Glasshouse growers spray tomatoes, cucumbers and peppers from lanes between the rows. The work is slow, and it exposes a person to the chemical. They need a battery spraying robot that carries its own liquid, runs on the heating pipes in the lane and sprays both sides. One worker fills it, moves it to the next lane and charges it. Lanes are closed to people during spraying.

We sell through greenhouse equipment dealers, who service the machine with ordinary tools. The air is hot and humid, run-off reaches everything, and the machine is hosed down daily. Powders must stay in suspension. A dead machine must be recoverable from a lane.

The maker is a medium-sized machinery firm with machining, fabrication and assembly, and regular suppliers of castings, mouldings, formed metal, rubber, printed parts, coatings and electronics.

| Need | Target or limit |
|---|---|
| Yearly volume | 100 |
| Liquid carried | 150 L, 150 kg |
| Rails | 51 mm pipes at 550 mm centres, tops 50 mm above the concrete path; lane ground lies lower |
| Obstacles | return bends cross the lane at pipe height |
| Size for transport | 2,200 long, 850 wide, 2,050 mm high at most |
| Empty mass | 250 kg at most |
| Lowest nozzle | 600 mm above the path or lower |
| Highest nozzle, same pass | at least 2,900 mm |
| Highest nozzle, tall crops | at least 3,300 mm |
| Spray | at least 3 L/min at 5 bar; wet parts safe at 7 bar |
| Speed on the pipes | at least 0.4 m/s |
| Supply | 24 V; 2.5 h at 570 W |
| Moving between lanes | one person, push of 300 N at most |
| Stop functions | ISO 13849-1, PL d |
| Electrics | IP65 |

---

Positions are in mm: x to the right, y forward from the crease of the hood, z up from the path.

**1. What the lane and the load demand**

- I estimate 190 kg empty and use 220 kg for strength. With 150 kg of liquid that is 370 kg, or 3,630 N.
- The mass centre lies near the tank's middle, y 725. With axles at y 335 and 1,335, the rear one carries 61 per cent, about 1,105 N a wheel.
- The pipe tops are at z 50, so nothing between the pipes may hang lower.
- A fixed boom reaching 2.9 m can't pass under the 2.05 m limit, so the boom must fold or telescope.

**2. Liquid low, boom folded over it**

- The tank lies along the robot, 500 across and 900 long. Its barrel alone holds π × 0.245² × 0.74 = 140 L, and the domed ends bring it past 150 L.
- An upright tank of the same diameter would be about 805 high and lift the liquid's centre from z 662 to about 810, on a track of only 550. It loses.
- The boom folds back level over the tank and adds no length. A telescope would need a separate wet pipe and hose for each stage.

**3. Rolling from concrete onto pipes**

- Each roller has a 90 tread for the pipe and a 190 floor wheel screwed outside it. The radii differ by 50, the pipe's height, so the robot stays level as it crosses.
- The 150 flanges run outside the pipes with about 7 of play, and clear the path by 20.
- Treads are nylon PA6, turned from rod. The front pair turn freely on aluminium hubs with two 6204 bearings each. The rear pair are keyed to a live axle.
- On the floor wheels the load acts 128 outside the rear bearings: 1,105 N × 0.128 m = 141 N m. A 25 axle then sees 92 MPa, and roughly double at the sprocket's keyway, so it is 42CrMo4.

**4. Drive above the return bends**

- A size 40 worm gearbox set directly on the axle would reach z 45, which is 5 below the pipe tops. It stands on a plate under the rails instead and drives by an 08B chain. The chain's case clears the pipes by 4.5.
- Speed: 1,800 rpm / 15 × 12/15 = 96 rpm, or 0.45 m/s on the tread.
- Torque: 1.6 N m × 18.75 × 0.75 = 22 N m, or 490 N at the pipe. Rolling at 3 per cent of the weight needs about 110 N.
- A spring-applied brake holds the robot. A cable from a handle under the tail releases it, so that a dead robot can be pushed out if the worm gear turns back.
- The front rail sensor is 225 ahead of the idlers. At 0.7 m/s² on wet pipes, a stop takes 0.45² / 1.4 = 0.145 m.

**5. Turning on the path**

- Steered drive wheels would need more axes in the shallow space over the pipes. Instead, an actuator swings two castors down and lifts the drive wheels off the floor. The worker then steers by the console.
- The tail puts about 1,900 N on the castors. At its worst, as they touch down with their trail outward, the actuator needs 1,900 × 165/120 = 2,610 N; it gives 3,500 N and locks itself.
- A 300 N push at the console's top edge puts 66 N m in each 48 × 2 leg, or 21 MPa. Stress beside the welds will be several times higher, so the legs stand on a 5 mm S355 plate and meet the console through 4 mm doublers. The peak there, and the welds' fatigue, have still to be worked out.

**6. Reaching the crop**

- Four nozzle pairs stand on the mast and three on the boom. Upright, the boom's pipe lines up with the mast's.
- The 35 square mast slides 500 in a socket on acetal pads and a nylon bush. A gas spring carries 110 of its 120 N, and a knob clamps it.
- The two rings of pads stand 235 apart on the mast. Their 0.3 clearance lets the raised boom tip move about 7 each way.
- The full boom weighs 27 N m at its hinge. Two linings under 2.8 kN give 2 × 0.3 × 2,800 × 0.018 = 30 N m wet and 40 dry, which is too close to rely on when wet until the hinge has a spring of its own. A knob locks both ends of the swing.

**7. Mixing and spraying**

- Fourteen nozzles of 0.25 L/min take 3.5 L/min. A jet in the sump takes 7.5 to keep powders moving. The pump gives 12, and a relief valve returns the rest.
- Wet pipes are 304, 25 × 3. At 7 bar the hoop stress is 0.7 × 19 / 6 = 2.2 MPa; the wall is there for welding.

**8. Power, stops and wiring**

- Two 12 V, 80 Ah lithium iron phosphate batteries slide out through the right skirt with the tank in place. A strip welded to their tray stands between them, so that neither can shift forward or back. The run takes 570 × 2.5 / 24 = 59 Ah. Lead-acid batteries of this size hold 72, but at this rate give only about 0.75 × 72 = 54. Lithium gives nearly all of its 80, and still 64 once it has aged to four fifths.
- The batteries' leads are moulded in and end in IP65 plugs, as boots over bare terminals wouldn't keep the hose out.
- Drivers, contactors and safety controller share an IP66 die-cast box under the tail. A second sealed box serves the cabinet.
- Two stop buttons and both bumpers act on the safety controller, which drops two contactors in series and the brake. The control board has no say in it.
- Looms run down inside the console's legs and along the frame in clips. Spray hoses hang in loops long enough for the lift.
- The hollow legs would let water up into the console from under the deck, so a slit rubber plug closes each foot round its leads. It is 40.8 across in a 40 hole, which displaces 51 mm² of rubber; the play round the leads is 6.4 mm² at most, so it closes.

**9. How 100 a year are made**

- Frame: S235 tube, mostly 40 × 2, sawn, drilled in a jig, welded and powder coated. Flush rivet nuts give M6 threads in the thin walls.
- Hood, console and cabinet: laser-cut sheet, bent or rolled, with exposed edges broken before coating.
- Tank: rotationally moulded HDPE, 5 thick, parted through neck and sump; openings are cut afterwards. Blow moulding needs a dearer class of tool than this volume supports.
- Rollers, idler hubs, bosses and pins: turned.
- Guide bush: nylon powder printing, since it combines a collar, a seam groove and a shoe pocket.
- Leg seals: one moulded EPDM plug, punched and slit for the leads of each leg.
- Bought: gearmotor, chain, bearings, floor wheels, castors, actuator, gas spring, batteries, pump, valves, nozzles and electrics.

**10. Assembly from the rails up**

1. Weld and coat the frame; set its rivet nuts.
2. Fit the gearmotor, live axle, idlers, chain and chain case.
3. Fit rail sensors, castor lift, power box and battery tray.
4. Lower the hood, then the cradle with its console, then the finished cabinet.
5. Slide in the batteries; strap down the tank.
6. Fit socket, mast, knuckle, spray pipe and boom.
7. Wire, press in the leg seals, close the covers and leak test with water.

**11. What service needs**

- Slots in the motor plate tension the chain; the lower half of its case comes off downward.
- The pivot nut resets the boom's drag as the linings wear.
- The boom's end plug comes out for flushing. A three-way valve drains the tank.
- Screws and nuts take ordinary tools: hex keys, spanners, a cross-head screwdriver and, for the M22 ring nuts, a hook spanner.

**12. Check against the brief**

| Target | Verdict |
|---|---|
| 100 a year | the processes suit it; shop hours for each robot to be worked out |
| 150 L, 150 kg | volume met: 140 + 2 × 10.8 = 162 L to the brim; the tank's creep on its two saddles in the heat isn't shown, and needs a loaded test |
| Pipes and path height | met: treads over 550 centres, 50 above the path |
| Return bends | met on a level path only if the pipes don't sag, with just 4.5 clear at the chain case; their sag under 1,105 N a wheel is to be worked out, and if it uses up the 4.5, the axle's sprocket and the case must shrink |
| Transport size | met: 1,960 × 763 × 1,841 |
| Mass, 250 kg | met by estimate, 190 to 220 kg; to be weighed |
| Lowest nozzle, 600 | met with the mast down, 518 |
| Same pass, 2,900 | met, 3,230 |
| Tall crops, 3,300 | met, 3,730 |
| 3 L/min at 5 bar | met, 3.5 |
| Safe at 7 bar | pipes met by stress; joints to be tested |
| 0.4 m/s | met, 0.45 |
| 24 V, 2.5 h at 570 W | met by the sum, 59 of 80 Ah; the run to be tested |
| Push, 300 N | to be tested |
| PL d | controller rated so; the whole function to be validated |
| IP65 | boxes met, IP66; batteries and their plugs rated so; console with its leg seals, motor, pump, valves, receiver and tail fittings to be tested |
| Humid air, run-off, daily hosing | corrosion not shown for the zinc-plated screws and the steel chain; a corrosion test must settle their finish before release |
| Powders in suspension | to be tested |
| Dead robot out of a lane | to be tested: with the brake released, the push must also turn the worm gear back; if it can't, the drive needs a clutch that frees the axle |

Trade-offs I accept, and two hazards, at the bumpers and the boom's hinge, that I don't:

- The slim bumpers yield only about 10, against a 145 stop, so a hit at full speed bottoms them. The robot creeps at 0.05 m/s with anything within a metre, but that slowing is not safety rated. Lanes must stay closed. Even so, a presence sensor rated PL d at each end must stop the robot before it touches anyone, yet leave the castor actuator live for the worker at the console; its range, and how it copes with spray and leaves, have to be tested.
- Raising the mast lifts every nozzle. At full height the lowest is at 1,018, so a tall crop needs two passes.
- The gap between mast and boom nozzles is 527, against 395 and 500 elsewhere. Coverage there needs a test.
- Wet drag exceeds the boom's weight by only about a tenth. That is too little above a worker's head, so a gas spring across the hinge must carry most of the weight; its force has to be worked out for the whole swing, and it makes the mast heavier to lift.
- On the floor wheels the same motor speed gives 0.95 m/s, so the control board halves it while either rail sensor sees no pipe. That limit isn't safety rated either, so the presence sensors need range enough for 0.95.
- The lithium batteries cost more than lead-acid and need their own charger, which has still to be chosen and added to the parts. They also leave about 25 kg less weight low down.

The model below lacks the hinge spring and the presence sensors. Both hold up its release, because people could be hurt.

design.py (build123d, millimetres) builds the pieces and their assembly, and ends with product, the parts list, where each made piece names the folder of its shop programs. Its other words: bodies: what moves as one, the first standing still; joins: how the copies of a body hold; joints: a tree, each at 0 in the pose drawn; after: joints that move first; holds_by: the pair that keeps a setting, or hand, or load; stops: copies that meet at the end of a range; loops: pins that close a linkage; couples: gears, screws, belts and cables; rolls: how it runs on the floor; cables: drawn only; order: each copy with the way it comes from, and how far; show: about six seconds of the product at work; comes_out: pulls right out; along: threaded on before the wire is fixed; carries: the load of its use; yearly: how many are made in a year; spec: the ratings, loads, sizes and flows of such a product; drives: what moves each axis; tools: tool points with their payload; unit: two parts of one bought reducer or screw. Part 1 of 6:

FILE: design.py
"""Pipe-rail greenhouse spraying robot: 150 litre tank, chain-driven rail axle, lifting mast and folding boom.

x runs to the right, y forward from the crease of the hood, z up from the floor. The console end is the rear.
"""

from functools import cache
from math import acos, asin, atan2, cos, degrees, hypot, pi, radians, sin, sqrt, tan

from build123d import *


RIGHT, LEFT, AHEAD, BACK, UP, DOWN = (1, 0, 0), (-1, 0, 0), (0, 1, 0), (0, -1, 0), (0, 0, 1), (0, 0, -1)
SIDES = (-1, 1)
CUT = Mode.SUBTRACT
CLEAR = {3: 3.4, 4: 4.5, 5: 5.5, 6: 6.6, 8: 9, 10: 11}  # clearance holes of metric screws
PITCH = {3: 0.5, 4: 0.7, 5: 0.8, 6: 1, 8: 1.25, 10: 1.5}
G14, G14_PITCH, G14_CORE = 13.16, 1.337, 11.8  # G1/4 pipe thread, ISO 228
G34, G34_PITCH = 26.44, 1.814  # G3/4 pipe thread, ISO 228
GLANDS, GLAND_PITCH, GLAND_THREAD = {12: (15, 6.5, 22), 16: (19, 10.5, 25)}, 1.5, 8  # EN 62444: flats, bore, height
PANEL_HOLE, SENSOR_HOLE = 22.3, 18.3  # IEC 60947-5-1 buttons, M18 sensors
RIVET_NUTS, RIVET_LIP = {5: (7, 12, 5.5), 6: (9, 14, 6)}, 0.5  # hole, length as set, plain part before the thread
CLINCH_HOLE = 6.4  # M5 self-clinching nuts
COVER_HOLE = 7.5  # M6 screws into the welded frame
EDGE_BREAK = 0.3  # brushed on the open edges of sheets that are too large to tumble

# Hood
SKIN = 1.5  # thickness and inside bend radius of hood, console and cabinet
HOOD_HALF, DECK_Z, SKIRT_Z, DECK_L = 375, 400, 225, 1600
TAIL_L, TAIL_ANGLE, BOW = 180, 18, 65
BOW_R = (HOOD_HALF**2 + BOW**2) / (2 * BOW)
BOW_ANGLE = degrees(asin(HOOD_HALF / BOW_R))
BAND_GAP = 1.9  # the skirts stop short of the corners, where the bands are welded on
CREASE_SQUARE = 4  # the front edge of the tail runs square through the bends to this depth, and then falls upright
TAIL_SCREW_Y = (-38, -132)  # along the slope
CORNER_SCREW_Y, CORNER_SCREW_Z, CORNER_TAB_EDGE = -168, (270, 310), 11
CHARGE_AT, KEY_AT, RESET_AT, RATING_AT = (-30, -80), (30, -80), (68, -62), (-275, -76)
RATING_T = 0.8
SONAR_ANGLE, SONAR_Z = 16.5, 285
BUMPER_H, BUMPER_T, BUMPER_Z = 40, 25, 246
BUMPER_SCREWS, BUMPER_LEAD = (-18, -9, 0, 9, 18), 14  # degrees along the bow
LEAD_HOLE = 10  # for a lead and its grommet

# Frame
TUBE, RAIL_WALL, THIN_WALL, RAIL_X = 40, 2, 2, 210
AXLE_Z, PILLOW_H, PILLOW_BOLTS = 95, 36.5, 105  # UCP205 pillow block
LOW_Z = AXLE_Z + PILLOW_H
LOW_TOP, TOP_Z = LOW_Z + TUBE, DECK_Z - SKIN
FRAME_REAR, TAIL_RAIL_L = -150, 160
POST_L, MEMBER_L = TOP_Z - TUBE - LOW_TOP, 2 * RAIL_X - TUBE
POST_Y = (30, 450, 1075, 1580)
ELECTRIC_Y, TRAY_Y, TRAY_SCREW_X = (-130, 30), (570, 790), 160
CRUSH_D, CRUSH_HOLE = 16, 16.5
VENT_D, CLIP_Z = 3.4, (345, 290)  # vents for welding, and pilots for the screws of the clips and the fuse holder
CLIP_REACH, CLIP_T, CLIP_BORE = 20, 1, (18, 9)
HOSE_CLIP_Y, RELEASE_X, MEMBER_HOLE = (520, 880), -60, 18.5

# Running gear for 51 mm heating pipes at 550 centres
GAUGE, PIPE_RAIL_D = 550, 51
DRIVE_Y, DRIVE_D, DRIVE_HOLE = 335, 25, 25.1
IDLER_Y, AXLE_D, AXLE_BORE = 1335, 20, 20.1
TREAD_D, FLANGE_D, SPIGOT_D, WHEEL_D, WHEEL_W, WHEEL_WEB = 90, 150, 60, 190, 40, 12
ROLLER_X, ROLLER_L, FLANGE_Z, WHEEL_PCD = 240, 116, 78, 76
TREAD_L = GAUGE / 2 + PIPE_RAIL_D / 2 + 2.5 - ROLLER_X
IDLER_HALF = ROLLER_X + ROLLER_L - 0.5  # the end screws clamp the bearings' inner rings
DRIVE_HALF = ROLLER_X + ROLLER_L + 1  # the end washers seat on the axle, and the nylon has room to swell
AXLE_TAP, WHEEL_TAP = 24, 20
BEARING_D, BEARING_W = 47, 14  # 6204-2RS
BEARING_PRESS, BEARING_FLOAT = 0.02, 0.3  # in the idler's hub
BARREL_D, BARREL_BORE, BARREL_FLANGE_D, BARREL_FLANGE_T = 56, 42, 90, 5  # the idler's hub
INSERT_W, INSERT_S, HANGER_T = 34, 14.3, 6
DRIVE_SPACER = 33.7, 25.7, ROLLER_X - RAIL_X - INSERT_S  # DN25 pipe: outside, bore, length
SPACER_D, SPACER_BORE, SPACER_L = 26.9, 20.5, 17  # DN20 pipe
INNER_BEARING = RAIL_X + TUBE / 2 + HANGER_T + SPACER_L - ROLLER_X  # from the roller's inner end
BEARING_GAP = ROLLER_L - INNER_BEARING - 2 * BEARING_W
SPACER_EDGE, END_WASHER_D, DRIVE_WASHER_D, END_WASHER_T = 0.4, 28, 36, 4
KEY, KEY_H, KEY_SEAT, KEY_HUB = 8, 7, 4, 3.3  # DIN 6885 A, on the drive axle
GEAR_KEY, GEAR_KEY_SEAT, GEAR_KEY_HUB = 6, 3.5, 2.8  # DIN 6885 A, on the gearbox
ROLLER_KEY_X, ROLLER_KEY_L, SPROCKET_KEY_L = 315, 50, 25
RAIL_SENSOR_Y, RAIL_SENSOR_PITCH, BRACKET_T = (-60, 1560), 30, 4  # 225 ahead of the idlers; a stop on wet pipes takes 145
SENSOR_SCREW_Y = [y + s * RAIL_SENSOR_PITCH / 2 for y in RAIL_SENSOR_Y for s in SIDES]

# Drive: size 40 worm gearmotor and 08B-1 chain
CHAIN_P, CHAIN_LINKS, CHAIN_X, SMALL_TEETH, LARGE_TEETH, WORM_RATIO = 12.7, 48, 140, 12, 15, 15
SMALL_R, LARGE_R = (CHAIN_P / 2 / sin(pi / z) for z in (SMALL_TEETH, LARGE_TEETH))
CHAIN_CENTRES, MOTOR_RPM = 219, 1800
SPROCKET_X = CHAIN_X - 12  # the middle of hub and key
SMALL_HUB, LARGE_HUB, OUTPUT_D = 34, 45, 18
GEAR_X, GEAR_FOOT, WORM_Z, GEAR_HOLES = 64, 50, 40, (60, 70)
GEAR_Z = LOW_Z + GEAR_FOOT
GEAR_Y = DRIVE_Y - round(sqrt(CHAIN_CENTRES**2 - (GEAR_Z - AXLE_Z) ** 2), 1)
MOTOR_PLATE_T, MOTOR_PLATE_Y, MOTOR_SCREW_Y = 10, (65, 215), (90, 195)
CHAIN_NOTCH_W, CHAIN_NOTCH_L = 28, 65  # the chain's peak pull of 1150 N gives 70 MPa at its round end
TENSION, TENSION_SLOT_W = 4.7, 7.5  # the motor plate's travel each way, and the width of its slots
GUARD_X, GUARD_W, GUARD_T, PAN_PLAY = CHAIN_X - 6, 44, 1.5, 0.5
GUARD_SCREWS, PAN_SCREWS = ([(GUARD_X + s * 12, y) for s in SIDES] for y in (78, 112))

# Castor lift. On the path two castors take the tail's weight off the drive wheels, and the robot is
# steered to the next row by its console, like a cart.
ROCKER_D, ROCKER_WALL, ROCKER_HOLE, ROCKER_Y, ROCKER_SWING = 32, 2.5, 32.4, 10, 37
JOURNAL, JOURNAL_SCREWS, JOURNAL_STRAP_T = (25, 70, 21), 50, 5  # half of a split bearing
ROCKER_Z = LOW_Z - JOURNAL[2]
JOURNAL_SCREW_Y = [ROCKER_Y + s * JOURNAL_SCREWS / 2 for s in SIDES]
COLLAR_D, COLLAR_T, COLLAR_X = 39, 3, RAIL_X + JOURNAL[0] / 2 + 0.3
CASTOR_D, CASTOR_W, CASTOR_H, CASTOR_TRAIL, CASTOR_PLATE, CASTOR_HOLES, CASTOR_T = 80, 32, 105, 28, (80, 100), (60, 80), 4
CASTOR_X, CASTOR_REACH, CASTOR_LIFT, RIB_T = 305, 130, 15, 8
SEAT_Z = CASTOR_H - CASTOR_LIFT - ROCKER_Z  # from the rocker's axis, with the castors down
RIB_PIN, LIFT_PIN_D, CLEVIS_W = (120, 8), 10, 25
ACTUATOR_L, STROKE, ACTUATOR_Z = 190, 75, 377
TOUCHDOWN = 58  # of the stroke: the castors reach the floor
OUTRIGGER_L = CASTOR_X - RIB_T / 2 - RAIL_X - TUBE / 2

# Batteries, which slide out through a door in the right skirt
BATTERY, BATTERY_PITCH, BATTERY_Y = (278, 175, 175), 178, sum(TRAY_Y) / 2  # EN 50342-2 case LBN3
LEDGE, LEAD_AT, HANDLE_Z = (12, 19), (135, 45, 155), 109
TRAY_T, TRAY_LIP, BATTERY_CLAMP_T = 2, 20, 3
BATTERY_Z = LOW_TOP + TRAY_T
HATCH_Y, HATCH_TOP, HATCH_LAP = (410, 880), 355, 24
HATCH_SCREWS = [(y + s * HATCH_LAP / 2, z) for s, y in zip(SIDES, HATCH_Y) for z in (SKIRT_Z + 20, HATCH_TOP)]

# Sealed boxes for the electrics
BOX_WALL, BOX_FLOOR, BOX_FOOT, BOX_CORNER = 4, 3, 4, 10
POWER_BOX, POWER_LID, POWER_BOX_Y, POWER_FOOT_X = (330, 230, 90), 20, -60, 176
ELECTRIC_T, ELECTRIC_RISE, ELECTRIC_SCREWS = 6, 10, (296, 172)
ELECTRIC_Z = LOW_TOP + ELECTRIC_RISE + ELECTRIC_T
POWER_ENTRIES = {  # each cable's gland: thread, wall, place along it, height; there is room for a spanner round each
    "pump": (16, AHEAD, -133, 74), "safety": (12, AHEAD, -95, 74), "supply": (16, AHEAD, -57, 74), "battery": (16, AHEAD, -19, 74),
    "motor": (16, AHEAD, 19, 74), "stop": (12, AHEAD, 104, 74), "drive": (16, AHEAD, 138, 74),
    "brake": (12, AHEAD, -76, 42), "encoder": (12, AHEAD, -38, 42), "lane": (12, AHEAD, 0, 42), "lift": (12, LEFT, -30, 74),
    "left sonar": (12, BACK, -126, 74), "rail": (12, BACK, -90, 74), "interlock": (12, BACK, -54, 74), "charger": (12, BACK, -18, 74),
    "key": (16, BACK, 18, 74), "reset": (12, BACK, 54, 74), "edge": (12, BACK, 90, 74), "right sonar": (12, BACK, 126, 74),
}
JUNCTION_BOX, JUNCTION_LID, JUNCTION_Z, JUNCTION_FOOT_X = (300, 160, 78), 12, 810, 162
STRIP_RISE, STRIP_Y = 8, (-24, 24)  # its lower and its upper terminal strip
JUNCTION_ENTRIES = {  # the box hangs on a wall: two staggered rows in its underside, and one in its top
    name: (16 if name == "front" else 12, wall, first - pitch * k, height) for wall, first, pitch, height, names in (
        (BACK, 100, 40, 30, ("left sonar", "rail", "float", "lane", "right sonar", "pressure")),
        (BACK, 120, 40, 64, ("front", "safety", "liquid", "edge", "boom valve", "jet valve", "mast valve")),
        (AHEAD, 120, 48, 64, ("button 1", "button 2", "button 3", "beacon", "receiver", "stop")),
    ) for k, name in enumerate(names)
}
UNITS = {  # size, and the distance between the two screws along x
    "Motor driver": ((120, 70, 45), 136), "Pump driver": ((100, 60, 40), 116), "Safety controller": ((100, 56, 45), 116), "Contactor": ((46, 44, 50), 62),
    "Fuse block": ((50, 64, 36), 66), "Rear terminals": ((192, 28, 28), 208), "Front terminals": ((240, 28, 20), 256),
}
UNIT_AT = {  # in the power box
    "Motor driver": [(66, -129)], "Pump driver": [(-76, -129)], "Safety controller": [(-90, -62)], "Contactor": [(35, -60), (115, -60)],
    "Fuse block": [(-113, 4)], "Rear terminals": [(45, -8)],
}
UNIT_FOOT = 5

# Cradle and tank
PLATE_HALF, PLATE_L, PLATE_T = 225, 1195, 3
BASE_T = 5  # the cradle's plate, which takes the push of steering from the console's legs
PLATE_Z, BASE_Z = DECK_Z + PLATE_T, DECK_Z + BASE_T
PLATE_SCREW_Y = (78, 240, 410, 620, 830, 1030, 1120)
PLATE_WINDOW = (380, 640)  # under the tank
BAR, BAR_Y, STOP_W, STOP_TOP = 30, 270, 75, 476
TANK_R, TANK_Y, TANK_HALF, TANK_WALL = 250, 725, 450, 5
DOME, DOME_FLAT, KNUCKLE_R = 80, 70, 55
SADDLE_W, SADDLE_T, LINER_T, SADDLE_ANGLE, GUSSET_T = 40, 5, 2, 50, 4
TANK_Z = BASE_Z + SADDLE_T + LINER_T + TANK_R
STRAP_Y, STRAP_W, HOOK_AT, HOOK_HOLE = (TANK_Y - 350, TANK_Y + 350), 25, (208, 480), 12
LID_Y, LID_D, LID_H, NECK_D, NECK_TOP, MOUTH_D = 515, 225, 32, 212, 274, 166
LID_SCREW_R, LID_PILOT, LID_THREAD, LID_PITCH = 91, 3.2, 156, 6
SUMP_Y, SUMP_D, SUMP_DEPTH, SUMP_PORT_R, PORT_HOLE = 945, 130, 270, 30, 27
SUMP_PORTS = [(SUMP_PORT_R * cos(radians(a)), SUMP_Y + SUMP_PORT_R * sin(radians(a))) for a in (30, 150, 270)]  # outlet, float, jet
LID_SEAL_T, LID_SEAL_FITTED = 2.5, 2
VALVE_X, VALVE_Y = 320, 1140  # the drain valve, with its lever in the open below the right skirt

# Console
LEG_D, LEG_X, LEG_Y, LEG_HOLE = 48, 137, 98, 40
LEG_SQUEEZE = 0.4  # of the seals in the legs' feet, all round
DOUBLER_W, DOUBLER_T, DOUBLER_INSET = 76, 4, 6.5  # under the tray, on each leg
CONSOLE_HALF, CONSOLE_Z, PANEL_L, PANEL_ANGLE, PANEL_Y, PANEL_Z = 180, 710, 228, 30, 52, 730
PANEL_T, RIM_T, RIM_W = 3, 4, 18
GASKET_T, GASKET_FITTED, GASKET_W, PANEL_SPACER_D = 5, 3.2, 8, 7
PANEL_SCREWS = [(s * 170, v) for s in SIDES for v in (10, PANEL_L - 10)]
SCREEN, SCREEN_V = (174, 122), 127
SCREEN_SCREWS = [(s * 94, SCREEN_V + v) for s in SIDES for v in (-38, 38)]
SCREEN_FLANGE, SCREEN_BOSS_D, SCREEN_GASKET_T, SCREEN_GASKET_FITTED = (202, 138), 6, 3, 2
METER_SEAL_T, METER_SEAL_FITTED = 1.2, 1
COLUMN_X, METER, METER_V, STOP_V, BUTTON_V, DIAL_V = 128, (40, 22), 187, 130, 90, 40
BUTTONS = [(-COLUMN_X, STOP_V), (-COLUMN_X, BUTTON_V), (COLUMN_X, BUTTON_V)]
DIALS = [(s * COLUMN_X, DIAL_V) for s in SIDES]
ELBOW_ANTENNAS, STRAIGHT_ANTENNA, SERVICE_AT = [(125, 733), (168, 738)], (228, 803), (175, 760)  # y, z on the cheeks
TOWER_X, TOWER_Y, TOWER_Z, TOWER_SCREW_Z, TOWER_SCREW_PITCH = 226, 220, 752, 775, 26
TOWER_LEAD_Z = 725
BOARD, BOARD_Y, BOARD_T, STANDOFF_H = (180, 100), 182, 1.6, 8
BOARD_R, BOARD_HOLE = 2, 3.2
BOARD_SCREWS = [(x, s * 45) for x in (-85, 0, 85) for s in SIDES]
BOARD_Z = CONSOLE_Z + STANDOFF_H
SOCKETS = {  # the board's connectors
    "supply": (80, -27), "drive": (80, 10), "liquid": (-80, -19), "front": (-80, 20), "left": (-45, -42), "right": (45, -42),
    "screen": (-60, 42), "radio": (-40, 42), "service": (-20, 42), "tower": (30, 42),
}
RADIO_Z, RADIO_SCREWS = 775, 70

# Cabinet
CABINET_HALF, CABINET_Y, SHOULDER_Z, CROWN_Z, CROWN_HALF = 205, (1200, 1475), 948, 968, 110
EAVE, RETURN_W = 25, 24
CABINET_SCREW_Y, DOOR_SCREW_Z, DOOR_SCREW_IN = (1235, 1440), (450, 880), 13
CONTROLS_Y, BEACON_X, WHIP_X, VALVE_BUTTON_X = 1440, -71, 80, (-184, -155, -126)
FRONT_STOP_AT, GROMMET_Z, GROMMET_HOLE = (145, 890), 820, 20
PUMP_AT, PUMP_FEET = (-30, 1274), (100, 104)
MANIFOLD_L, MANIFOLD_Y, MANIFOLD_RISE, MANIFOLD_SCREWS = 320, 1415, 30, (356, 22)
PORT_PITCH = 70  # each valve swings 53 as it is screwed in
FLOOR_HOLES = {"suction": (165, 1360, 26), "looms": (-165, 1345, 44), "jet": (0, 1350, GROMMET_HOLE)}  # x, y, diameter
STRAINER_AT, STRAINER_SCREWS, RETURN_HOLE = (165, 620), 40, 48

# Mast
MAST, MAST_Y, MAST_FOOT, SPLICE_Z, MAST_TOP, LIFT = 35, 1535, 200, 1465, 1705, 500
SLEEVE, SLEEVE_L, SLEEVE_BOLTS = 40, 130, (-50, -17, 17, 50)
SLEEVE_X = (SLEEVE - MAST) / 2 - THIN_WALL  # the bolts draw its left wall onto the mast
SLEEVE_SEAL, SLEEVE_SEAL_T, SEAL_STRETCH = 46, 6, 1.4
BOLT_SPACER_D, SPACER_HOLE, DOWEL_HOLE, SPLICE_SPACER_L = 10, 10.5, 10.2, 40
SOCKET, SOCKET_TOP, KNOB_Z, BOSS_D, BOSS_L = 45, 1005, 990, 20, 10
FLANGE_T, SOCKET_BOLT_X, MAST_MEMBER_Y = 6, 50, (MAST_Y - 45, MAST_Y + 45)
# Socket and lower mast are precision tube to EN 10305-5. The pads stand in pairs, astride the socket's weld seam,
# and are faced to leave 0.3 a side in each batch of tube.
BUSH_L, BUSH_SCREW_Z, PAD_D, PAD_T, PAD_PEG, PAD_PITCH = 40, 978, 10, 2.7, 5, 17
PAD_Z = (MAST_FOOT + 25, SOCKET_TOP - BUSH_L - LIFT - PAD_D / 2)  # the upper pads end the lift
STOP_BOSS_D, STOP_BOSS_L = 12, 6
SHOE_D, SHOE_T = 20, 2.5
GAS_PIN_Z, GAS_PIN_D = 805, 8  # a gas spring inside the mast carries its 120 N
EYE_PIN_L, EYE_PIN_TAP = MAST - THIN_WALL - 0.5, 10  # the pin of its upper eye ends inside the mast's right wall
EYE_SCREW, EYE_SCREW_L, EYE_SCREW_HEAD, EYE_SCREW_HOLE = 3, 10, 6.72, 4.2  # ISO 10642, flush so that it passes the guide bush
FOOT_PIN_Z, FOOT_PIN_HOLE = MAST_FOOT - GAS_PIN_D / 2, 8.2  # this pin holds the spring's lower eye, and the lowered mast stands on it
SOCKET_END = FOOT_PIN_Z - 14  # open, so that it drains and a finger can turn the eye to its pin

# Knuckle and boom
PIVOT_Y, PIVOT_Z, PIVOT_D, BOOM_RISE, FOLD = MAST_Y + 15, 1750, 12, 45, 90
CHEEK_T, CHEEK_EDGE, BLOCK_T = 5, 15, 12
CHEEK_BOLT_Z = (1600, 1688)  # far enough apart for their grip on the left cheek to hold the boom as it is raised
FORK_W = MAST + 1.5  # between the cheeks: the mast and the friction stack slide in freely, and are drawn onto the left one
ARM, ARM_L, ARM_BOLTS = 30, 210, (15, 65)
ARM_SEAL, ARM_SEAL_T = 34, 6
ARM_DRAIN_D = 10
HUB_R, HUB_W, HUB_FLAT, HUB_FRONT, HUB_REACH, HEEL = 40, 25, BOOM_RISE - ARM / 2, 14, 60, 24  # from the pivot
HEEL_STOP_Z = (-36, -15)  # from the pivot
INDEX_D = 7.8
PIVOT_BUSH_D, PIVOT_BUSH_L, PIVOT_FLANGE_D, PIVOT_FLANGE_T = 16, 11, 24, 1.5
# Two disc springs press two linings with 2.8 kN: a drag of 30 N m wet and 40 dry, against the full boom's 27
LINING_D, LINING_BORE, LINING_T = 45, 25, 3
LINING_SEAT_D, LINING_SEAT = 46, 1  # milled in both sides of the hub, so that the plate's tolerance stays out of the stack
FRICTION_PLATE_T = (MAST - HUB_W) / 2 + LINING_SEAT - LINING_T
THRUST_D, THRUST_L = 24, 9
DISC_SPRING, DISC_SPRING_FITTED = (25, 12.2, 1.5), 1.65  # DIN 2093 A 25, 2.05 high when free
PIVOT_GRIP = 50
BLOCK_Y = PIVOT_Y - HUB_R - 0.7  # the face toward the hub
BOOM_Z, ARM_END = PIVOT_Z + BOOM_RISE, PIVOT_Y - HUB_REACH - ARM_L
PIPE_D, PIPE_WALL, NOZZLE_BOSS_D, NOZZLE_BOSS = 25, 3, 18, (6, 16)
TEE_AT, TEE_HALF = 27, 17
SPIGOT_IN, SPIGOT_COLLAR, PIPE_END_T, CAP_T = 80, 10, 3, 2
BOOM_ROOT, BOOM_TIP, BOOM_INLET_Y = ARM_END - SPIGOT_COLLAR, 36, 1215
BOOM_NOZZLE_Y = [70 + 500 * k for k in range(3)]
PIPE_Y, PIPE_Z = PIVOT_Y + BOOM_RISE, (470, 1722)
MAST_NOZZLE_Z = [1703 - 395 * k for k in range(4)]
LUG_T, LUG_Z, LUG_TAP, HOSE_EYE, EYE_D = 10, (1120, 1620), 17, (-20, -26), 16

TAIL = Location((0, 0, DECK_Z), (TAIL_ANGLE, 0, 0))  # on the outside of the hood's slope
PANEL = Location((0, PANEL_Y, PANEL_Z), (PANEL_ANGLE, 0, 0))  # on the face of the control panel
BOWS = (Location((0, -TAIL_L - BOW + BOW_R, 0)), Location((0, DECK_L + BOW - BOW_R, 0), (0, 0, 180)))
ROCKER = Location((0, ROCKER_Y, ROCKER_Z), (ROCKER_SWING, 0, 0))  # with the castors up
ROD_PIN = (ROCKER * Pos(-CASTOR_X, *RIB_PIN)).position
CASE_PIN = Vector(-CASTOR_X, ROD_PIN.Y - sqrt(ACTUATOR_L**2 - (ACTUATOR_Z - ROD_PIN.Z) ** 2), ACTUATOR_Z)


# Features


def place(point=(0, 0, 0), z=UP, x=None):
    """A place whose own z points along z."""
    z = Vector(z)
    across = AHEAD if abs(z.X) > 0.9 else Vector(AHEAD if abs(z.Z) > 0.1 else UP).cross(z)
    return Location(Plane(origin=point, z_dir=z, x_dir=x or across))


def block(x0, x1, y0, y1, z0, z1, mode=Mode.ADD):
    with Locations(((x0 + x1) / 2, (y0 + y1) / 2, (z0 + z1) / 2)):
        Box(abs(x1 - x0), abs(y1 - y0), abs(z1 - z0), mode=mode)


def barrel(d, starts, along, length, mode=Mode.ADD):
    """A cylinder from each of the starts."""
    with Locations([place(start, along) for start in starts]):
        Cylinder(d / 2, length, align=(Align.CENTER, Align.CENTER, Align.MIN), mode=mode)


def holes(d, starts, along, depth):
    barrel(d, starts, along, depth, CUT)


def tapped(d, starts, along, depth, core=None):
    """Blind threads, with the tap drill's hole and point under them."""
    core = core or round(d - PITCH[d], 1)
    floor = depth + 3 * PITCH.get(d, G14_PITCH)
    tool = turned([(0, 0), (d / 2, 0), (d / 2, depth), (core / 2, depth), (core / 2, floor), (0, floor + 0.3 * core)], Mode.PRIVATE)
    with Locations([place(start, along) for start in starts]):
        add(tool, mode=CUT)


def nut_holes(d, starts, along, wall):
    """For rivet nuts, countersunk so that their lips lie flush."""
    r = RIVET_NUTS[d][0] / 2
    tool = turned([(0, 0), (r + RIVET_LIP, 0), (r, RIVET_LIP), (r, wall), (0, wall)], Mode.PRIVATE)
    with Locations([place(start, along) for start in starts]):
        add(tool, mode=CUT)


def outline(corners, plane=Plane.XY, r=0):
    with BuildSketch(plane) as sketch:
        Polygon(*corners, align=None)
        if r:
            fillet(sketch.vertices(), r)
    return sketch.sketch


def rounded(w, h, r, plane=Plane.XY, at=(0, 0)):
    with BuildSketch(plane) as sketch:
        with Locations(at):
            RectangleRounded(w, h, r)
    return sketch.sketch


def hexagon(flats, plane=Plane.XY):
    with BuildSketch(plane) as sketch:
        RegularPolygon(flats / 2, 6, major_radius=False)
    return sketch.sketch


def slots(length, width, places, plane=Plane.XY, angle=0):
    with BuildSketch(plane) as sketch:
        with Locations(places):
            SlotOverall(length, width, rotation=angle)
    return sketch.sketch


def turned(corners, mode=Mode.ADD):
    """A body of revolution about z, from its corners (radius, z)."""
    return revolve(outline(corners, Plane.XZ), Axis.Z, mode=mode)


def folded(corners, t, plane, r=None):
    """The section of a bent sheet, from the corners of its middle line."""
    with BuildSketch(plane) as sketch:
        with BuildLine():
            FilletPolyline(*corners, radius=(r or t) + t / 2)
        trace(line_width=t)
    return sketch.sketch


def break_edges(sheet, t, size):
    """Chamfers the cut edges on both faces of a sheet of thickness t. A size of 0 leaves them as cut."""
    if size:
        normals = {}
        for face in sheet.faces():
            for edge in face.edges():
                normals.setdefault(edge, []).append(face.normal_at(edge @ 0.5))
        chamfer([edge for edge, sides in normals.items() if sides[0].dot(sides[-1]) < 0.5 and edge.length > 4 * t], size)


def square_tube(size, wall, length, start=(0, 0, 0), along=UP):
    with BuildSketch(Plane(place(start, along))) as sketch:
        RectangleRounded(size, size, 2 * wall)
        RectangleRounded(size - 2 * wall, size - 2 * wall, wall, mode=CUT)
    extrude(sketch.sketch, length)


def round_tube(d, wall, length):
    turned([(d / 2 - wall, 0), (d / 2, 0), (d / 2, length), (d / 2 - wall, length)])


def sector(r0, r1, z0, z1, half, mode=Mode.ADD):
    """Part of a ring about z, half degrees to each side of -y."""
    plane = Plane.XZ.rotated((0, 0, -90 - half))
    revolve(outline([(r0, z0), (r1, z0), (r1, z1), (r0, z1)], plane), Axis.Z, 2 * half, mode=mode)


def radial(angle, r, z, inward=False):
    """A place on a ring about z, so many degrees from -y."""
    way = Vector(sin(radians(angle)), -cos(radians(angle)), 0)
    return place(way * r + Vector(0, 0, z), -way if inward else way, Vector(UP).cross(way))


def grid(size, centre=(0, 0), z=0):
    return [(centre[0] + a * size[0] / 2, centre[1] + b * size[1] / 2, z) for a in SIDES for b in SIDES]


def on_plate(points, z=0):
    return [(x, y, z) for x, y in points]


# Frame


def sleeved_holes(starts, along):
    """The nut bears through a welded sleeve on the far wall, so that the tube isn't crushed."""
    holes(CLEAR[10], starts, along, TUBE)
    holes(CRUSH_HOLE, starts, along, RAIL_WALL)


def make_lower_rail():
    with BuildPart() as rail:
        square_tube(TUBE, RAIL_WALL, DECK_L - FRAME_REAR, (0, FRAME_REAR, 0), AHEAD)
        sleeved_holes([(0, DRIVE_Y + s * PILLOW_BOLTS / 2, TUBE / 2) for s in SIDES], DOWN)
        nut_holes(6, [(0, y, -TUBE / 2) for y in (*MOTOR_SCREW_Y, *JOURNAL_SCREW_Y, *SENSOR_SCREW_Y)], UP, RAIL_WALL)
        holes(VENT_D, [(TUBE / 2, y, 0) for y in HOSE_CLIP_Y], LEFT, RAIL_WALL)
    return rail.part


MITRE = tan(radians(TAIL_ANGLE / 2))
MITRE_Y = (SKIN + TUBE / 2) * MITRE


def make_upper_rail():
    with BuildPart() as rail:
        square_tube(TUBE, RAIL_WALL, DECK_L + 10, (0, -10, 0), AHEAD)
        split(bisect_by=Plane((0, MITRE_Y, 0), z_dir=(0, 1, MITRE)))
        nut_holes(6, [(0, y, TUBE / 2) for y in PLATE_SCREW_Y + CABINET_SCREW_Y], DOWN, RAIL_WALL)
    return rail.part


def make_tail_rail():
    with BuildPart() as rail:
        square_tube(TUBE, RAIL_WALL, TAIL_RAIL_L + 10, (0, -TAIL_RAIL_L, 0), AHEAD)
        split(bisect_by=Plane((0, -MITRE_Y, 0), z_dir=(0, -1, MITRE)))
        nut_holes(6, [(0, y, TUBE / 2) for y in TAIL_SCREW_Y], DOWN, RAIL_WALL)
    return rail.part


def make_frame_post():
    with BuildPart() as post:
        square_tube(TUBE, THIN_WALL, POST_L)
        holes(VENT_D, [(-TUBE / 2, 0, z - LOW_TOP) for z in CLIP_Z], RIGHT, THIN_WALL)
    return post.part


def make_cross_member():
    with BuildPart() as member:
        square_tube(TUBE, THIN_WALL, MEMBER_L, (-MEMBER_L / 2, 0, 0), RIGHT)
        holes(VENT_D, [(0, 0, -TUBE / 2)], UP, THIN_WALL)
    return member.part


def make_tray_member():
    with BuildPart() as member:
        square_tube(TUBE, RAIL_WALL, MEMBER_L, (-MEMBER_L / 2, 0, 0), RIGHT)
        nut_holes(6, [(s * TRAY_SCREW_X, 0, TUBE / 2) for s in SIDES], DOWN, RAIL_WALL)
    return member.part


def make_box_member():
    """The rear one carries the lane sonar and the brake's release handle, whose cable passes through the front one."""
    with BuildPart() as member:
        square_tube(TUBE, RAIL_WALL, MEMBER_L, (-MEMBER_L / 2, 0, 0), RIGHT)
        nut_holes(6, [(s * POWER_FOOT_X, 0, TUBE / 2) for s in SIDES], DOWN, RAIL_WALL)
        holes(MEMBER_HOLE, [(x, -TUBE / 2, 0) for x in (0, RELEASE_X)], AHEAD, TUBE)
    return member.part


def make_mast_member():
    with BuildPart() as member:
        square_tube(TUBE, RAIL_WALL, MEMBER_L, (-MEMBER_L / 2, 0, 0), RIGHT)
        sleeved_holes([(s * SOCKET_BOLT_X, 0, -TUBE / 2) for s in SIDES], UP)
    return member.part


def make_crush_sleeve():
    with BuildPart() as sleeve:
        round_tube(CRUSH_D, (CRUSH_D - CLEAR[10]) / 2, TUBE - RAIL_WALL)
    return sleeve.part


def make_axle_hanger():
    top = LOW_TOP - AXLE_Z - 10
    with BuildPart() as hanger:
        extrude(outline([(-22, -22), (22, -22), (50, PILLOW_H), (50, top), (-50, top), (-50, PILLOW_H)], r=8), HANGER_T)
        holes(AXLE_BORE, [(0, 0, 0)], UP, HANGER_T)
    return hanger.part


def make_drip_channel():
    """It catches what runs through the seam of deck and tail, and leads it past the electrics."""
    front = POST_Y[0] - TUBE / 2 - SKIN / 2
    with BuildPart() as channel:
        extrude(folded([(-20, -10), (-20, -22), (front, -22), (front, -10)], SKIN, Plane.YZ), MEMBER_L / 2 - 4, both=True)
    return channel.part


def make_valve_tab():
    root, tip = RAIL_X - TUBE / 2 + 2, VALVE_X + 22
    with BuildPart() as tab:
        extrude(rounded(tip - root, 56, 6, at=((root + tip) / 2, 0)), BRACKET_T)
        holes(PORT_HOLE, [(VALVE_X, 0, 0)], UP, BRACKET_T)
    return tab.part


# Running gear

KEYWAYS = [(-ROLLER_KEY_X, ROLLER_KEY_L), (SPROCKET_X, SPROCKET_KEY_L), (ROLLER_KEY_X, ROLLER_KEY_L)]


def axle_bar(d, half):
    barrel(d, [(-half, 0, 0)], RIGHT, 2 * half)
    for s in SIDES:
        tapped(10, [(s * half, 0, 0)], (-s, 0, 0), AXLE_TAP)


def make_drive_axle():
    with BuildPart() as axle:
        axle_bar(DRIVE_D, DRIVE_HALF)
        for x, length in KEYWAYS:
            extrude(slots(length, KEY, [(x, 0)], Plane.XY.offset(DRIVE_D / 2)), -KEY_SEAT, mode=CUT)
    return axle.part


def make_idler_axle():
    with BuildPart() as axle:
        axle_bar(AXLE_D, IDLER_HALF)
    return axle.part


ROLLER_OUTSIDE = [
    (TREAD_D / 2 - 2, 0), (TREAD_D / 2, 2), (TREAD_D / 2, TREAD_L), (FLANGE_D / 2, TREAD_L + 6), (FLANGE_D / 2, FLANGE_Z - 1),
    (FLANGE_D / 2 - 1, FLANGE_Z), (SPIGOT_D / 2 - 0.05, FLANGE_Z), (SPIGOT_D / 2 - 0.05, ROLLER_L - 1), (SPIGOT_D / 2 - 1.05, ROLLER_L),
]
DRIVE_BORE = [(DRIVE_HOLE / 2 + 0.5, ROLLER_L), (DRIVE_HOLE / 2, ROLLER_L - 0.5), (DRIVE_HOLE / 2, 0.5), (DRIVE_HOLE / 2 + 0.5, 0)]
RECESS_R, RECESS_Z = BARREL_FLANGE_D / 2 + 0.5, FLANGE_Z - BARREL_FLANGE_T
IDLER_BORE = [(RECESS_R, FLANGE_Z), (RECESS_R, RECESS_Z), (BARREL_D / 2 + 1, RECESS_Z), (BARREL_D / 2, RECESS_Z - 1), (BARREL_D / 2, 0)]
BARREL_R, SEAT_R, INNER_SHOULDER = BARREL_D / 2 - 0.05, (BEARING_D - BEARING_PRESS) / 2, INNER_BEARING + BEARING_W + BEARING_FLOAT
HUB_OUTSIDE = [(BARREL_R - 1, 0), (BARREL_R, 1), (BARREL_R, RECESS_Z), (BARREL_FLANGE_D / 2, RECESS_Z), (BARREL_FLANGE_D / 2, FLANGE_Z), *ROLLER_OUTSIDE[6:]]
HUB_INSIDE = [
    (SEAT_R + 1, ROLLER_L), (SEAT_R, ROLLER_L - 1), (SEAT_R, ROLLER_L - BEARING_W), (BARREL_BORE / 2, ROLLER_L - BEARING_W),
    (BARREL_BORE / 2, INNER_SHOULDER), (SEAT_R, INNER_SHOULDER), (SEAT_R, 1), (SEAT_R + 1, 0),
]
WHEEL_SCREWS = grid((WHEEL_PCD / sqrt(2),) * 2)


def make_drive_roller():
    with BuildPart() as roller:
        turned(ROLLER_OUTSIDE + DRIVE_BORE)
        tapped(6, [(x, y, FLANGE_Z) for x, y, _ in WHEEL_SCREWS], DOWN, WHEEL_TAP)
        block(0, DRIVE_D / 2 + KEY_HUB, -KEY / 2, KEY / 2, 0, ROLLER_L, CUT)
    return roller.part


def make_idler_roller():
    """A nylon tread on the hub, screwed at one end only, so that it is free to swell."""
    with BuildPart() as roller:
        turned(ROLLER_OUTSIDE[:6] + IDLER_BORE)
        tapped(6, [(x, y, RECESS_Z) for x, y, _ in WHEEL_SCREWS], DOWN, WHEEL_TAP - BARREL_FLANGE_T)
    return roller.part


def make_idler_hub():
    """Its shoulders stand closer than the bearing spacer is long, so that they never force the outer rings apart."""
    with BuildPart() as hub:
        turned(HUB_OUTSIDE + HUB_INSIDE)
        holes(CLEAR[6], [(x, y, FLANGE_Z) for x, y, _ in WHEEL_SCREWS], DOWN, BARREL_FLANGE_T)
    return hub.part


def ring_profile(d, bore, length, edge=SPACER_EDGE):
    r, b = d / 2, bore / 2
    return [(r - edge, 0), (r, edge), (r, length - edge), (r - edge, length), (b + edge, length), (b, length - edge), (b, edge), (b + edge, 0)]


def make_axle_spacer():
    with BuildPart() as spacer:
        turned(ring_profile(SPACER_D, SPACER_BORE, SPACER_L))
    return spacer.part


def make_drive_spacer():
    with BuildPart() as spacer:
        turned(ring_profile(*DRIVE_SPACER))
    return spacer.part


def make_bearing_spacer():
    with BuildPart() as spacer:
        turned(ring_profile(SPACER_D, SPACER_BORE, BEARING_GAP))
    return spacer.part


def make_end_washer():
    with BuildPart() as washer:
        round_tube(END_WASHER_D, (END_WASHER_D - 10.5) / 2, END_WASHER_T)
    return washer.part


def make_drive_washer():
    with BuildPart() as washer:
        round_tube(DRIVE_WASHER_D, (DRIVE_WASHER_D - 10.5) / 2, END_WASHER_T)
    return washer.part


def make_motor_plate(edge=EDGE_BREAK):
    y0, y1 = MOTOR_PLATE_Y
    with BuildPart() as plate:
        extrude(rounded(2 * RAIL_X + TUBE, y1 - y0, 6, at=(0, (y0 + y1) / 2)), MOTOR_PLATE_T)
        extrude(slots(2 * CHAIN_NOTCH_L, CHAIN_NOTCH_W, [(CHAIN_X, y1)], angle=90), MOTOR_PLATE_T, mode=CUT)  # the chain runs through this notch
        break_edges(plate, MOTOR_PLATE_T, edge)
        extrude(slots(CLEAR[6] + 2 * TENSION, TENSION_SLOT_W, [(s * RAIL_X, y) for s in SIDES for y in MOTOR_SCREW_Y], angle=90), MOTOR_PLATE_T, mode=CUT)
        holes(CLEAR[6], grid(GEAR_HOLES, (GEAR_X, GEAR_Y)), UP, MOTOR_PLATE_T)
        holes(5, on_plate(GUARD_SCREWS + PAN_SCREWS), UP, MOTOR_PLATE_T)
    return plate.part


# The chain case rides on the motor plate: the guard stands on it, and the pan comes off downward with the robot on blocks.
# Heights are from the plate's top.
GUARD_END, LAP_SCREW_Z = DRIVE_Y + 50, -18
PAN_CLEAR = 4.5  # above the pipes and their return bend
PAN_LOW = PAN_CLEAR + GUARD_T / 2 - TREAD_D / 2 - PILLOW_H
GUARD_PATH = [(67, GUARD_T / 2), (96, GUARD_T / 2), (96, 94), (162, 94), (GUARD_END, 14), (GUARD_END, -30)]
PAN_FOOT, PAN_END, PAN_TOP = -MOTOR_PLATE_T - GUARD_T / 2, GUARD_END + GUARD_T, -1
PAN_PATH = [(100, PAN_FOOT), (128, PAN_FOOT), (DRIVE_Y - 18, PAN_LOW), (DRIVE_Y + 26, PAN_LOW), (PAN_END, -52), (PAN_END, PAN_TOP)]
AXLE_GAP = (DRIVE_D / 2 + TENSION + 0.8, DRIVE_D / 2 + 3)  # along and up


def make_chain_guard():
    with BuildPart() as guard:
        extrude(folded(GUARD_PATH, GUARD_T, Plane.YZ), GUARD_W / 2, both=True)
        holes(CLEAR[5], [(x - GUARD_X, y, 0) for x, y in GUARD_SCREWS], UP, GUARD_T)
        holes(CLINCH_HOLE, [(0, GUARD_END - GUARD_T / 2, LAP_SCREW_Z)], AHEAD, GUARD_T)
    return guard.part


def guard_wall(*notch):
    """With a tongue that closes the pan's slot over the axle."""
    edge, half, low = GUARD_T / 2, AXLE_GAP[0] - 1, AXLE_GAP[1] - PILLOW_H
    tongue = [(DRIVE_Y + half, edge), (DRIVE_Y + half, low), (DRIVE_Y - half, low), (DRIVE_Y - half, edge)]
    extrude(outline([*GUARD_PATH[1:-1], (GUARD_END, edge), *tongue, *notch], r=3), GUARD_T, dir=UP)


def make_guard_side():
    with BuildPart() as side:
        guard_wall()
    return side.part


def make_guard_back(edge=EDGE_BREAK):
    half, foot = OUTPUT_D / 2 + 2, GUARD_T / 2
    with BuildPart() as back:
        guard_wall((GEAR_Y + half, foot), (GEAR_Y + half, GEAR_FOOT + half), (GEAR_Y - half, GEAR_FOOT + half), (GEAR_Y - half, foot))
        break_edges(back, GUARD_T, edge)
    return back.part


def make_chain_pan(edge=EDGE_BREAK):
    with BuildPart() as pan:
        extrude(folded(PAN_PATH, GUARD_T, Plane.YZ), GUARD_W / 2 + PAN_PLAY, both=True)
        break_edges(pan, GUARD_T, edge)
        holes(CLEAR[5], [(x - GUARD_X, y, -MOTOR_PLATE_T) for x, y in PAN_SCREWS], DOWN, GUARD_T)
        holes(CLEAR[5] + 0.5, [(0, PAN_END - GUARD_T / 2, LAP_SCREW_Z)], AHEAD, GUARD_T)
        holes(6, [(0, DRIVE_Y, PAN_PATH[2][1] - GUARD_T / 2)], UP, GUARD_T)  # drain
    return pan.part


def make_pan_side(edge=EDGE_BREAK):
    half, low, step = AXLE_GAP[0], -AXLE_GAP[1] - PILLOW_H, MOTOR_PLATE_Y[1] + 3
    slot = [(DRIVE_Y + half, PAN_TOP), (DRIVE_Y + half, low), (DRIVE_Y - half, low), (DRIVE_Y - half, PAN_TOP)]
    with BuildPart() as side:
        extrude(outline([*PAN_PATH[1:], *slot, (step, PAN_TOP), (step, PAN_FOOT)], r=2), GUARD_T, dir=UP)
        break_edges(side, GUARD_T, edge)
    return side.part


def make_sensor_bracket():
    reach = GAUGE / 2 - RAIL_X
    with BuildPart() as bracket:
        extrude(rounded(reach + TUBE, RAIL_SENSOR_PITCH + 22, 6, at=(reach / 2, 0)), BRACKET_T)
        holes(CLEAR[6], [(0, s * RAIL_SENSOR_PITCH / 2, 0) for s in SIDES], UP, BRACKET_T)
        holes(SENSOR_HOLE, [(reach, 0, 0)], UP, BRACKET_T)
    return bracket.part


# Castor lift


def make_rocker_tube():
    with BuildPart() as tube:
        round_tube(ROCKER_D, ROCKER_WALL, 2 * (CASTOR_X + RIB_T))
    return tube.part


def make_rocker_collar():
    with BuildPart() as collar:
        round_tube(COLLAR_D, (COLLAR_D - ROCKER_HOLE) / 2, COLLAR_T)
    return collar.part


def make_rocker_rib():
    """About the rocker's axis. It stands on the castor's seat, and the actuator pushes on the left one."""
    r, seat, half = 26, SEAT_Z + RIB_T, CASTOR_PLATE[1] / 2
    with BuildPart() as rib:
        with BuildSketch():
            with BuildLine():
                Polyline((0, -r), (CASTOR_REACH - half - 4, seat), (CASTOR_REACH + half - 6, seat), (CASTOR_REACH + half - 6, seat + 8),
                         (RIB_PIN[0] + 8, RIB_PIN[1] + 15), (0, r))
                ThreePointArc((0, r), (-r, 0), (0, -r))
            make_face()
        extrude(amount=RIB_T)
        holes(ROCKER_HOLE, [(0, 0, 0)], UP, RIB_T)
        holes(LIFT_PIN_D, on_plate([RIB_PIN]), UP, RIB_T)
    return rib.part


def make_castor_seat():
    with BuildPart() as seat:
        extrude(rounded(*CASTOR_PLATE, 8), RIB_T)
        holes(8, grid(CASTOR_HOLES), UP, RIB_T)
    return seat.part


def make_rocker_bearing():
    """One half, lying on its side."""
    width, length, height = JOURNAL
    with BuildPart() as half:
        block(-length / 2, length / 2, 0, height, -width / 2, width / 2)
        holes(ROCKER_HOLE, [(0, 0, -width / 2)], UP, width)
        holes(CLEAR[6], [(s * JOURNAL_SCREWS / 2, 0, 0) for s in SIDES], AHEAD, height)
    return half.part


def make_bearing_strap():
    with BuildPart() as strap:
        extrude(rounded(*JOURNAL[:2], 3), JOURNAL_STRAP_T)
        holes(CLEAR[6], [(0, s * JOURNAL_SCREWS / 2, 0) for s in SIDES], UP, JOURNAL_STRAP_T)
    return strap.part


def make_outrigger():
    with BuildPart() as tube:
        square_tube(TUBE, RAIL_WALL, OUTRIGGER_L, (0, 0, 0), RIGHT)
        holes(VENT_D, [(OUTRIGGER_L / 2, 0, -TUBE / 2)], UP, RAIL_WALL)
    return tube.part


def make_actuator_lug():
    """About the outrigger, whose end it closes."""
    half, (y, z) = TUBE / 2, (CASE_PIN.Y - POST_Y[0], CASE_PIN.Z - TOP_Z + TUBE / 2)
    with BuildPart() as lug:
        extrude(outline([(-half, -half), (half + 2, -half), (y + 15, z - 14), (y + 15, z + 14), (half + 2, half), (-half, half)], r=4), RIB_T)
        holes(LIFT_PIN_D, [(y, z, 0)], UP, RIB_T)
    return lug.part


# Batteries and electrics


def make_battery_tray(edge=EDGE_BREAK):
    """Its lips guide the batteries in over the right rail."""
    half, left = (BATTERY_PITCH + BATTERY[1]) / 2 + 0.5 + TRAY_T / 2, -TRAY_SCREW_X - 15
    path = [(-half, TRAY_LIP), (-half, TRAY_T / 2), (half, TRAY_T / 2), (half, TRAY_LIP)]
    with BuildPart() as tray:
        extrude(folded(path, TRAY_T, Plane.YZ.offset(left)), RAIL_X + TUBE / 2 - left, dir=RIGHT)
        extrude(slots(220, 100, [(0, s * BATTERY_PITCH / 2) for s in SIDES]), TRAY_T, mode=CUT)  # drains
        break_edges(tray, TRAY_T, edge)
        holes(CLEAR[6], grid((2 * TRAY_SCREW_X, TRAY_Y[1] - TRAY_Y[0])), UP, TRAY_T)
    return tray.part


def make_tray_divider():
    """Welded on the tray, it keeps the batteries apart."""
    with BuildPart() as divider:
        block(-110, 110, -TRAY_T / 2, TRAY_T / 2, 0, TRAY_LIP - TRAY_T)
    return divider.part


def make_battery_clamp():
    """It bears on the ledges at one end of both batteries."""
    t, end, apart = BATTERY_CLAMP_T, BATTERY[0] / 2, TRAY_Y[1] - TRAY_Y[0]
    path = [(TRAY_SCREW_X + 13, t / 2), (end + 4.5, t / 2), (end + 4.5, LEDGE[1] + t / 2), (end - LEDGE[0] + 0.3, LEDGE[1] + t / 2)]
    with BuildPart() as clamp:
        extrude(folded(path, t, Plane.XZ), apart / 2 + 20, both=True)
        holes(CLEAR[6], [(TRAY_SCREW_X, s * apart / 2, 0) for s in SIDES], UP, t)
    return clamp.part

def box_corners(size, z=0):
    """Where the screws of a box's lid stand."""
    return grid((size[0] - 2 * BOX_CORNER, size[1] - 2 * BOX_CORNER), z=z)


UNIT_SCREWS = [(x + s * UNITS[name][1] / 2, y) for name, places in UNIT_AT.items() for x, y in places for s in SIDES]


def make_electrical_plate():
    """About the middle of the power box, to which it leads the drivers' heat."""
    with BuildPart() as plate:
        extrude(rounded(POWER_BOX[0] - 14, POWER_BOX[1] - 14, 2), ELECTRIC_T)
        holes(2 * BOX_CORNER, box_corners(POWER_BOX), UP, ELECTRIC_T)
        holes(CLEAR[5], grid(ELECTRIC_SCREWS), UP, ELECTRIC_T)
        holes(4, [(x, y - POWER_BOX_Y, 0) for x, y in UNIT_SCREWS], UP, ELECTRIC_T)
    return plate.part


# Hood

PLATE_SCREWS = [(s * RAIL_X, y) for s in SIDES for y in PLATE_SCREW_Y]
CABINET_SCREWS = [(s * RAIL_X, y) for s in SIDES for y in CABINET_SCREW_Y]
SOCKET_BOLTS = [(s * SOCKET_BOLT_X, y) for s in SIDES for y in MAST_MEMBER_Y]
LEGS = [(s * LEG_X, LEG_Y) for s in SIDES]
FLAT_HALF = HOOD_HALF - 2 * SKIN  # the top, between its bends
CORNER_SAG = BOW_R - sqrt(BOW_R**2 - FLAT_HALF**2)


def hood_section(depth):
    x = HOOD_HALF - SKIN / 2
    return folded([(-x, -depth), (-x, -SKIN / 2), (x, -SKIN / 2), (x, -depth)], SKIN, Plane.XZ)


def bow_end(root, corner, tip):
    """The round end of the hood's top, beyond the skirts."""
    with BuildSketch() as sketch:
        with BuildLine():
            Polyline((-FLAT_HALF, corner), (-FLAT_HALF, root), (FLAT_HALF, root), (FLAT_HALF, corner))
            ThreePointArc((FLAT_HALF, corner), (0, tip), (-FLAT_HALF, corner))
        make_face()
    return sketch.sketch


def make_hood_deck(edge=EDGE_BREAK):
    with BuildPart() as deck:
        extrude(hood_section(DECK_Z - SKIRT_Z), DECK_L - BAND_GAP, dir=AHEAD)
        extrude(bow_end(DECK_L - BAND_GAP, DECK_L + BOW - CORNER_SAG, DECK_L + BOW), SKIN, dir=DOWN)
        doorway = rounded(HATCH_Y[1] - HATCH_Y[0], 2 * (HATCH_TOP - SKIRT_Z), 4, Plane.YZ.offset(HOOD_HALF), (sum(HATCH_Y) / 2, SKIRT_Z - DECK_Z))
        extrude(doorway, -SKIN, mode=CUT)  # for the batteries
        holes(LEG_HOLE + 4, on_plate(LEGS), DOWN, SKIN)
        holes(SUMP_D + 20, [(0, SUMP_Y, 0)], DOWN, SKIN)
        extrude(rounded(MEMBER_L, 245, 15, at=(0, sum(CABINET_Y) / 2)), SKIN, dir=DOWN, mode=CUT)  # hoses and looms
        extrude(rounded(SOCKET + 5, SOCKET + 5, 3, at=(0, MAST_Y)), SKIN, dir=DOWN, mode=CUT)
        break_edges(deck, SKIN, edge)
        holes(8, on_plate(PLATE_SCREWS + CABINET_SCREWS), DOWN, SKIN)
        holes(CLEAR[10] + 1, on_plate(SOCKET_BOLTS), DOWN, SKIN)
        holes(CLINCH_HOLE, [(HOOD_HALF, y, z - DECK_Z) for y, z in HATCH_SCREWS], LEFT, SKIN)
    return deck.part


def on_slope(y, z):
    """A point of the side view, along and square to the tail's slope."""
    a = radians(TAIL_ANGLE)
    return y * cos(a) + (z - DECK_Z) * sin(a), (z - DECK_Z) * cos(a) - y * sin(a)


def make_hood_tail(edge=EDGE_BREAK):
    a = radians(TAIL_ANGLE)
    along = lambda y, depth: (y - depth * sin(a)) / cos(a)
    front, rear = along(-0.5, CREASE_SQUARE), along(BAND_GAP - TAIL_L, 2 * SKIN)
    side = [(front, 0), (rear, 0), (rear, -2 * SKIN), on_slope(BAND_GAP - TAIL_L, SKIRT_Z), on_slope(-0.5, SKIRT_Z), (front, -CREASE_SQUARE)]
    with BuildPart() as tail:
        extrude(hood_section(DECK_Z - SKIRT_Z), 2 * TAIL_L, dir=BACK)
        extrude(outline(side, Plane.YZ), HOOD_HALF + 1, both=True, mode=Mode.INTERSECT)
        extrude(bow_end(rear, along(CORNER_SAG - TAIL_L - BOW, SKIN), along(-TAIL_L - BOW, SKIN)), SKIN, dir=DOWN)
        break_edges(tail, SKIN, edge)
        holes(COVER_HOLE, [(s * RAIL_X, y, 0) for s in SIDES for y in TAIL_SCREW_Y], DOWN, SKIN)
        holes(PANEL_HOLE, on_plate([CHARGE_AT, KEY_AT, RESET_AT]), DOWN, SKIN)
        holes(CLEAR[5] + 0.5, [(-HOOD_HALF, *on_slope(CORNER_SCREW_Y, z)) for z in CORNER_SCREW_Z], RIGHT, 2 * HOOD_HALF)
    return tail.part


def band_holes(*sonars):
    for d, angles, z in ((SENSOR_HOLE, sonars, SONAR_Z), (CLEAR[5] + 0.5, BUMPER_SCREWS, BUMPER_Z), (LEAD_HOLE, [BUMPER_LEAD], BUMPER_Z)):
        with Locations([radial(angle, BOW_R, z) for angle in angles]):
            Cylinder(d / 2, 10, mode=CUT)


def make_nose_band(edge=EDGE_BREAK):
    with BuildPart() as band:
        sector(BOW_R - SKIN, BOW_R, SKIRT_Z, TOP_Z, BOW_ANGLE)
        break_edges(band, SKIN, edge)
        band_holes(-SONAR_ANGLE, 0, SONAR_ANGLE)  # the middle one looks down the lane
    return band.part


def make_tail_band(edge=EDGE_BREAK):
    under_tail = lambda y: DECK_Z - SKIN / cos(radians(TAIL_ANGLE)) - y * tan(radians(TAIL_ANGLE)) - 0.15
    corner, x = under_tail(TAIL_L), HOOD_HALF + 0.1
    with BuildPart() as band:
        sector(BOW_R - SKIN, BOW_R, SKIRT_Z, TOP_Z, BOW_ANGLE)
        with BuildSketch(Plane.XZ):
            with BuildLine():
                ThreePointArc((-x, corner), (0, under_tail(TAIL_L + BOW)), (x, corner))
                Polyline((x, corner), (x, DECK_Z), (-x, DECK_Z), (-x, corner))
            make_face()
        extrude(amount=BOW_R + 1, mode=CUT)
        break_edges(band, SKIN, edge)
        band_holes(-SONAR_ANGLE, SONAR_ANGLE)
    return band.part
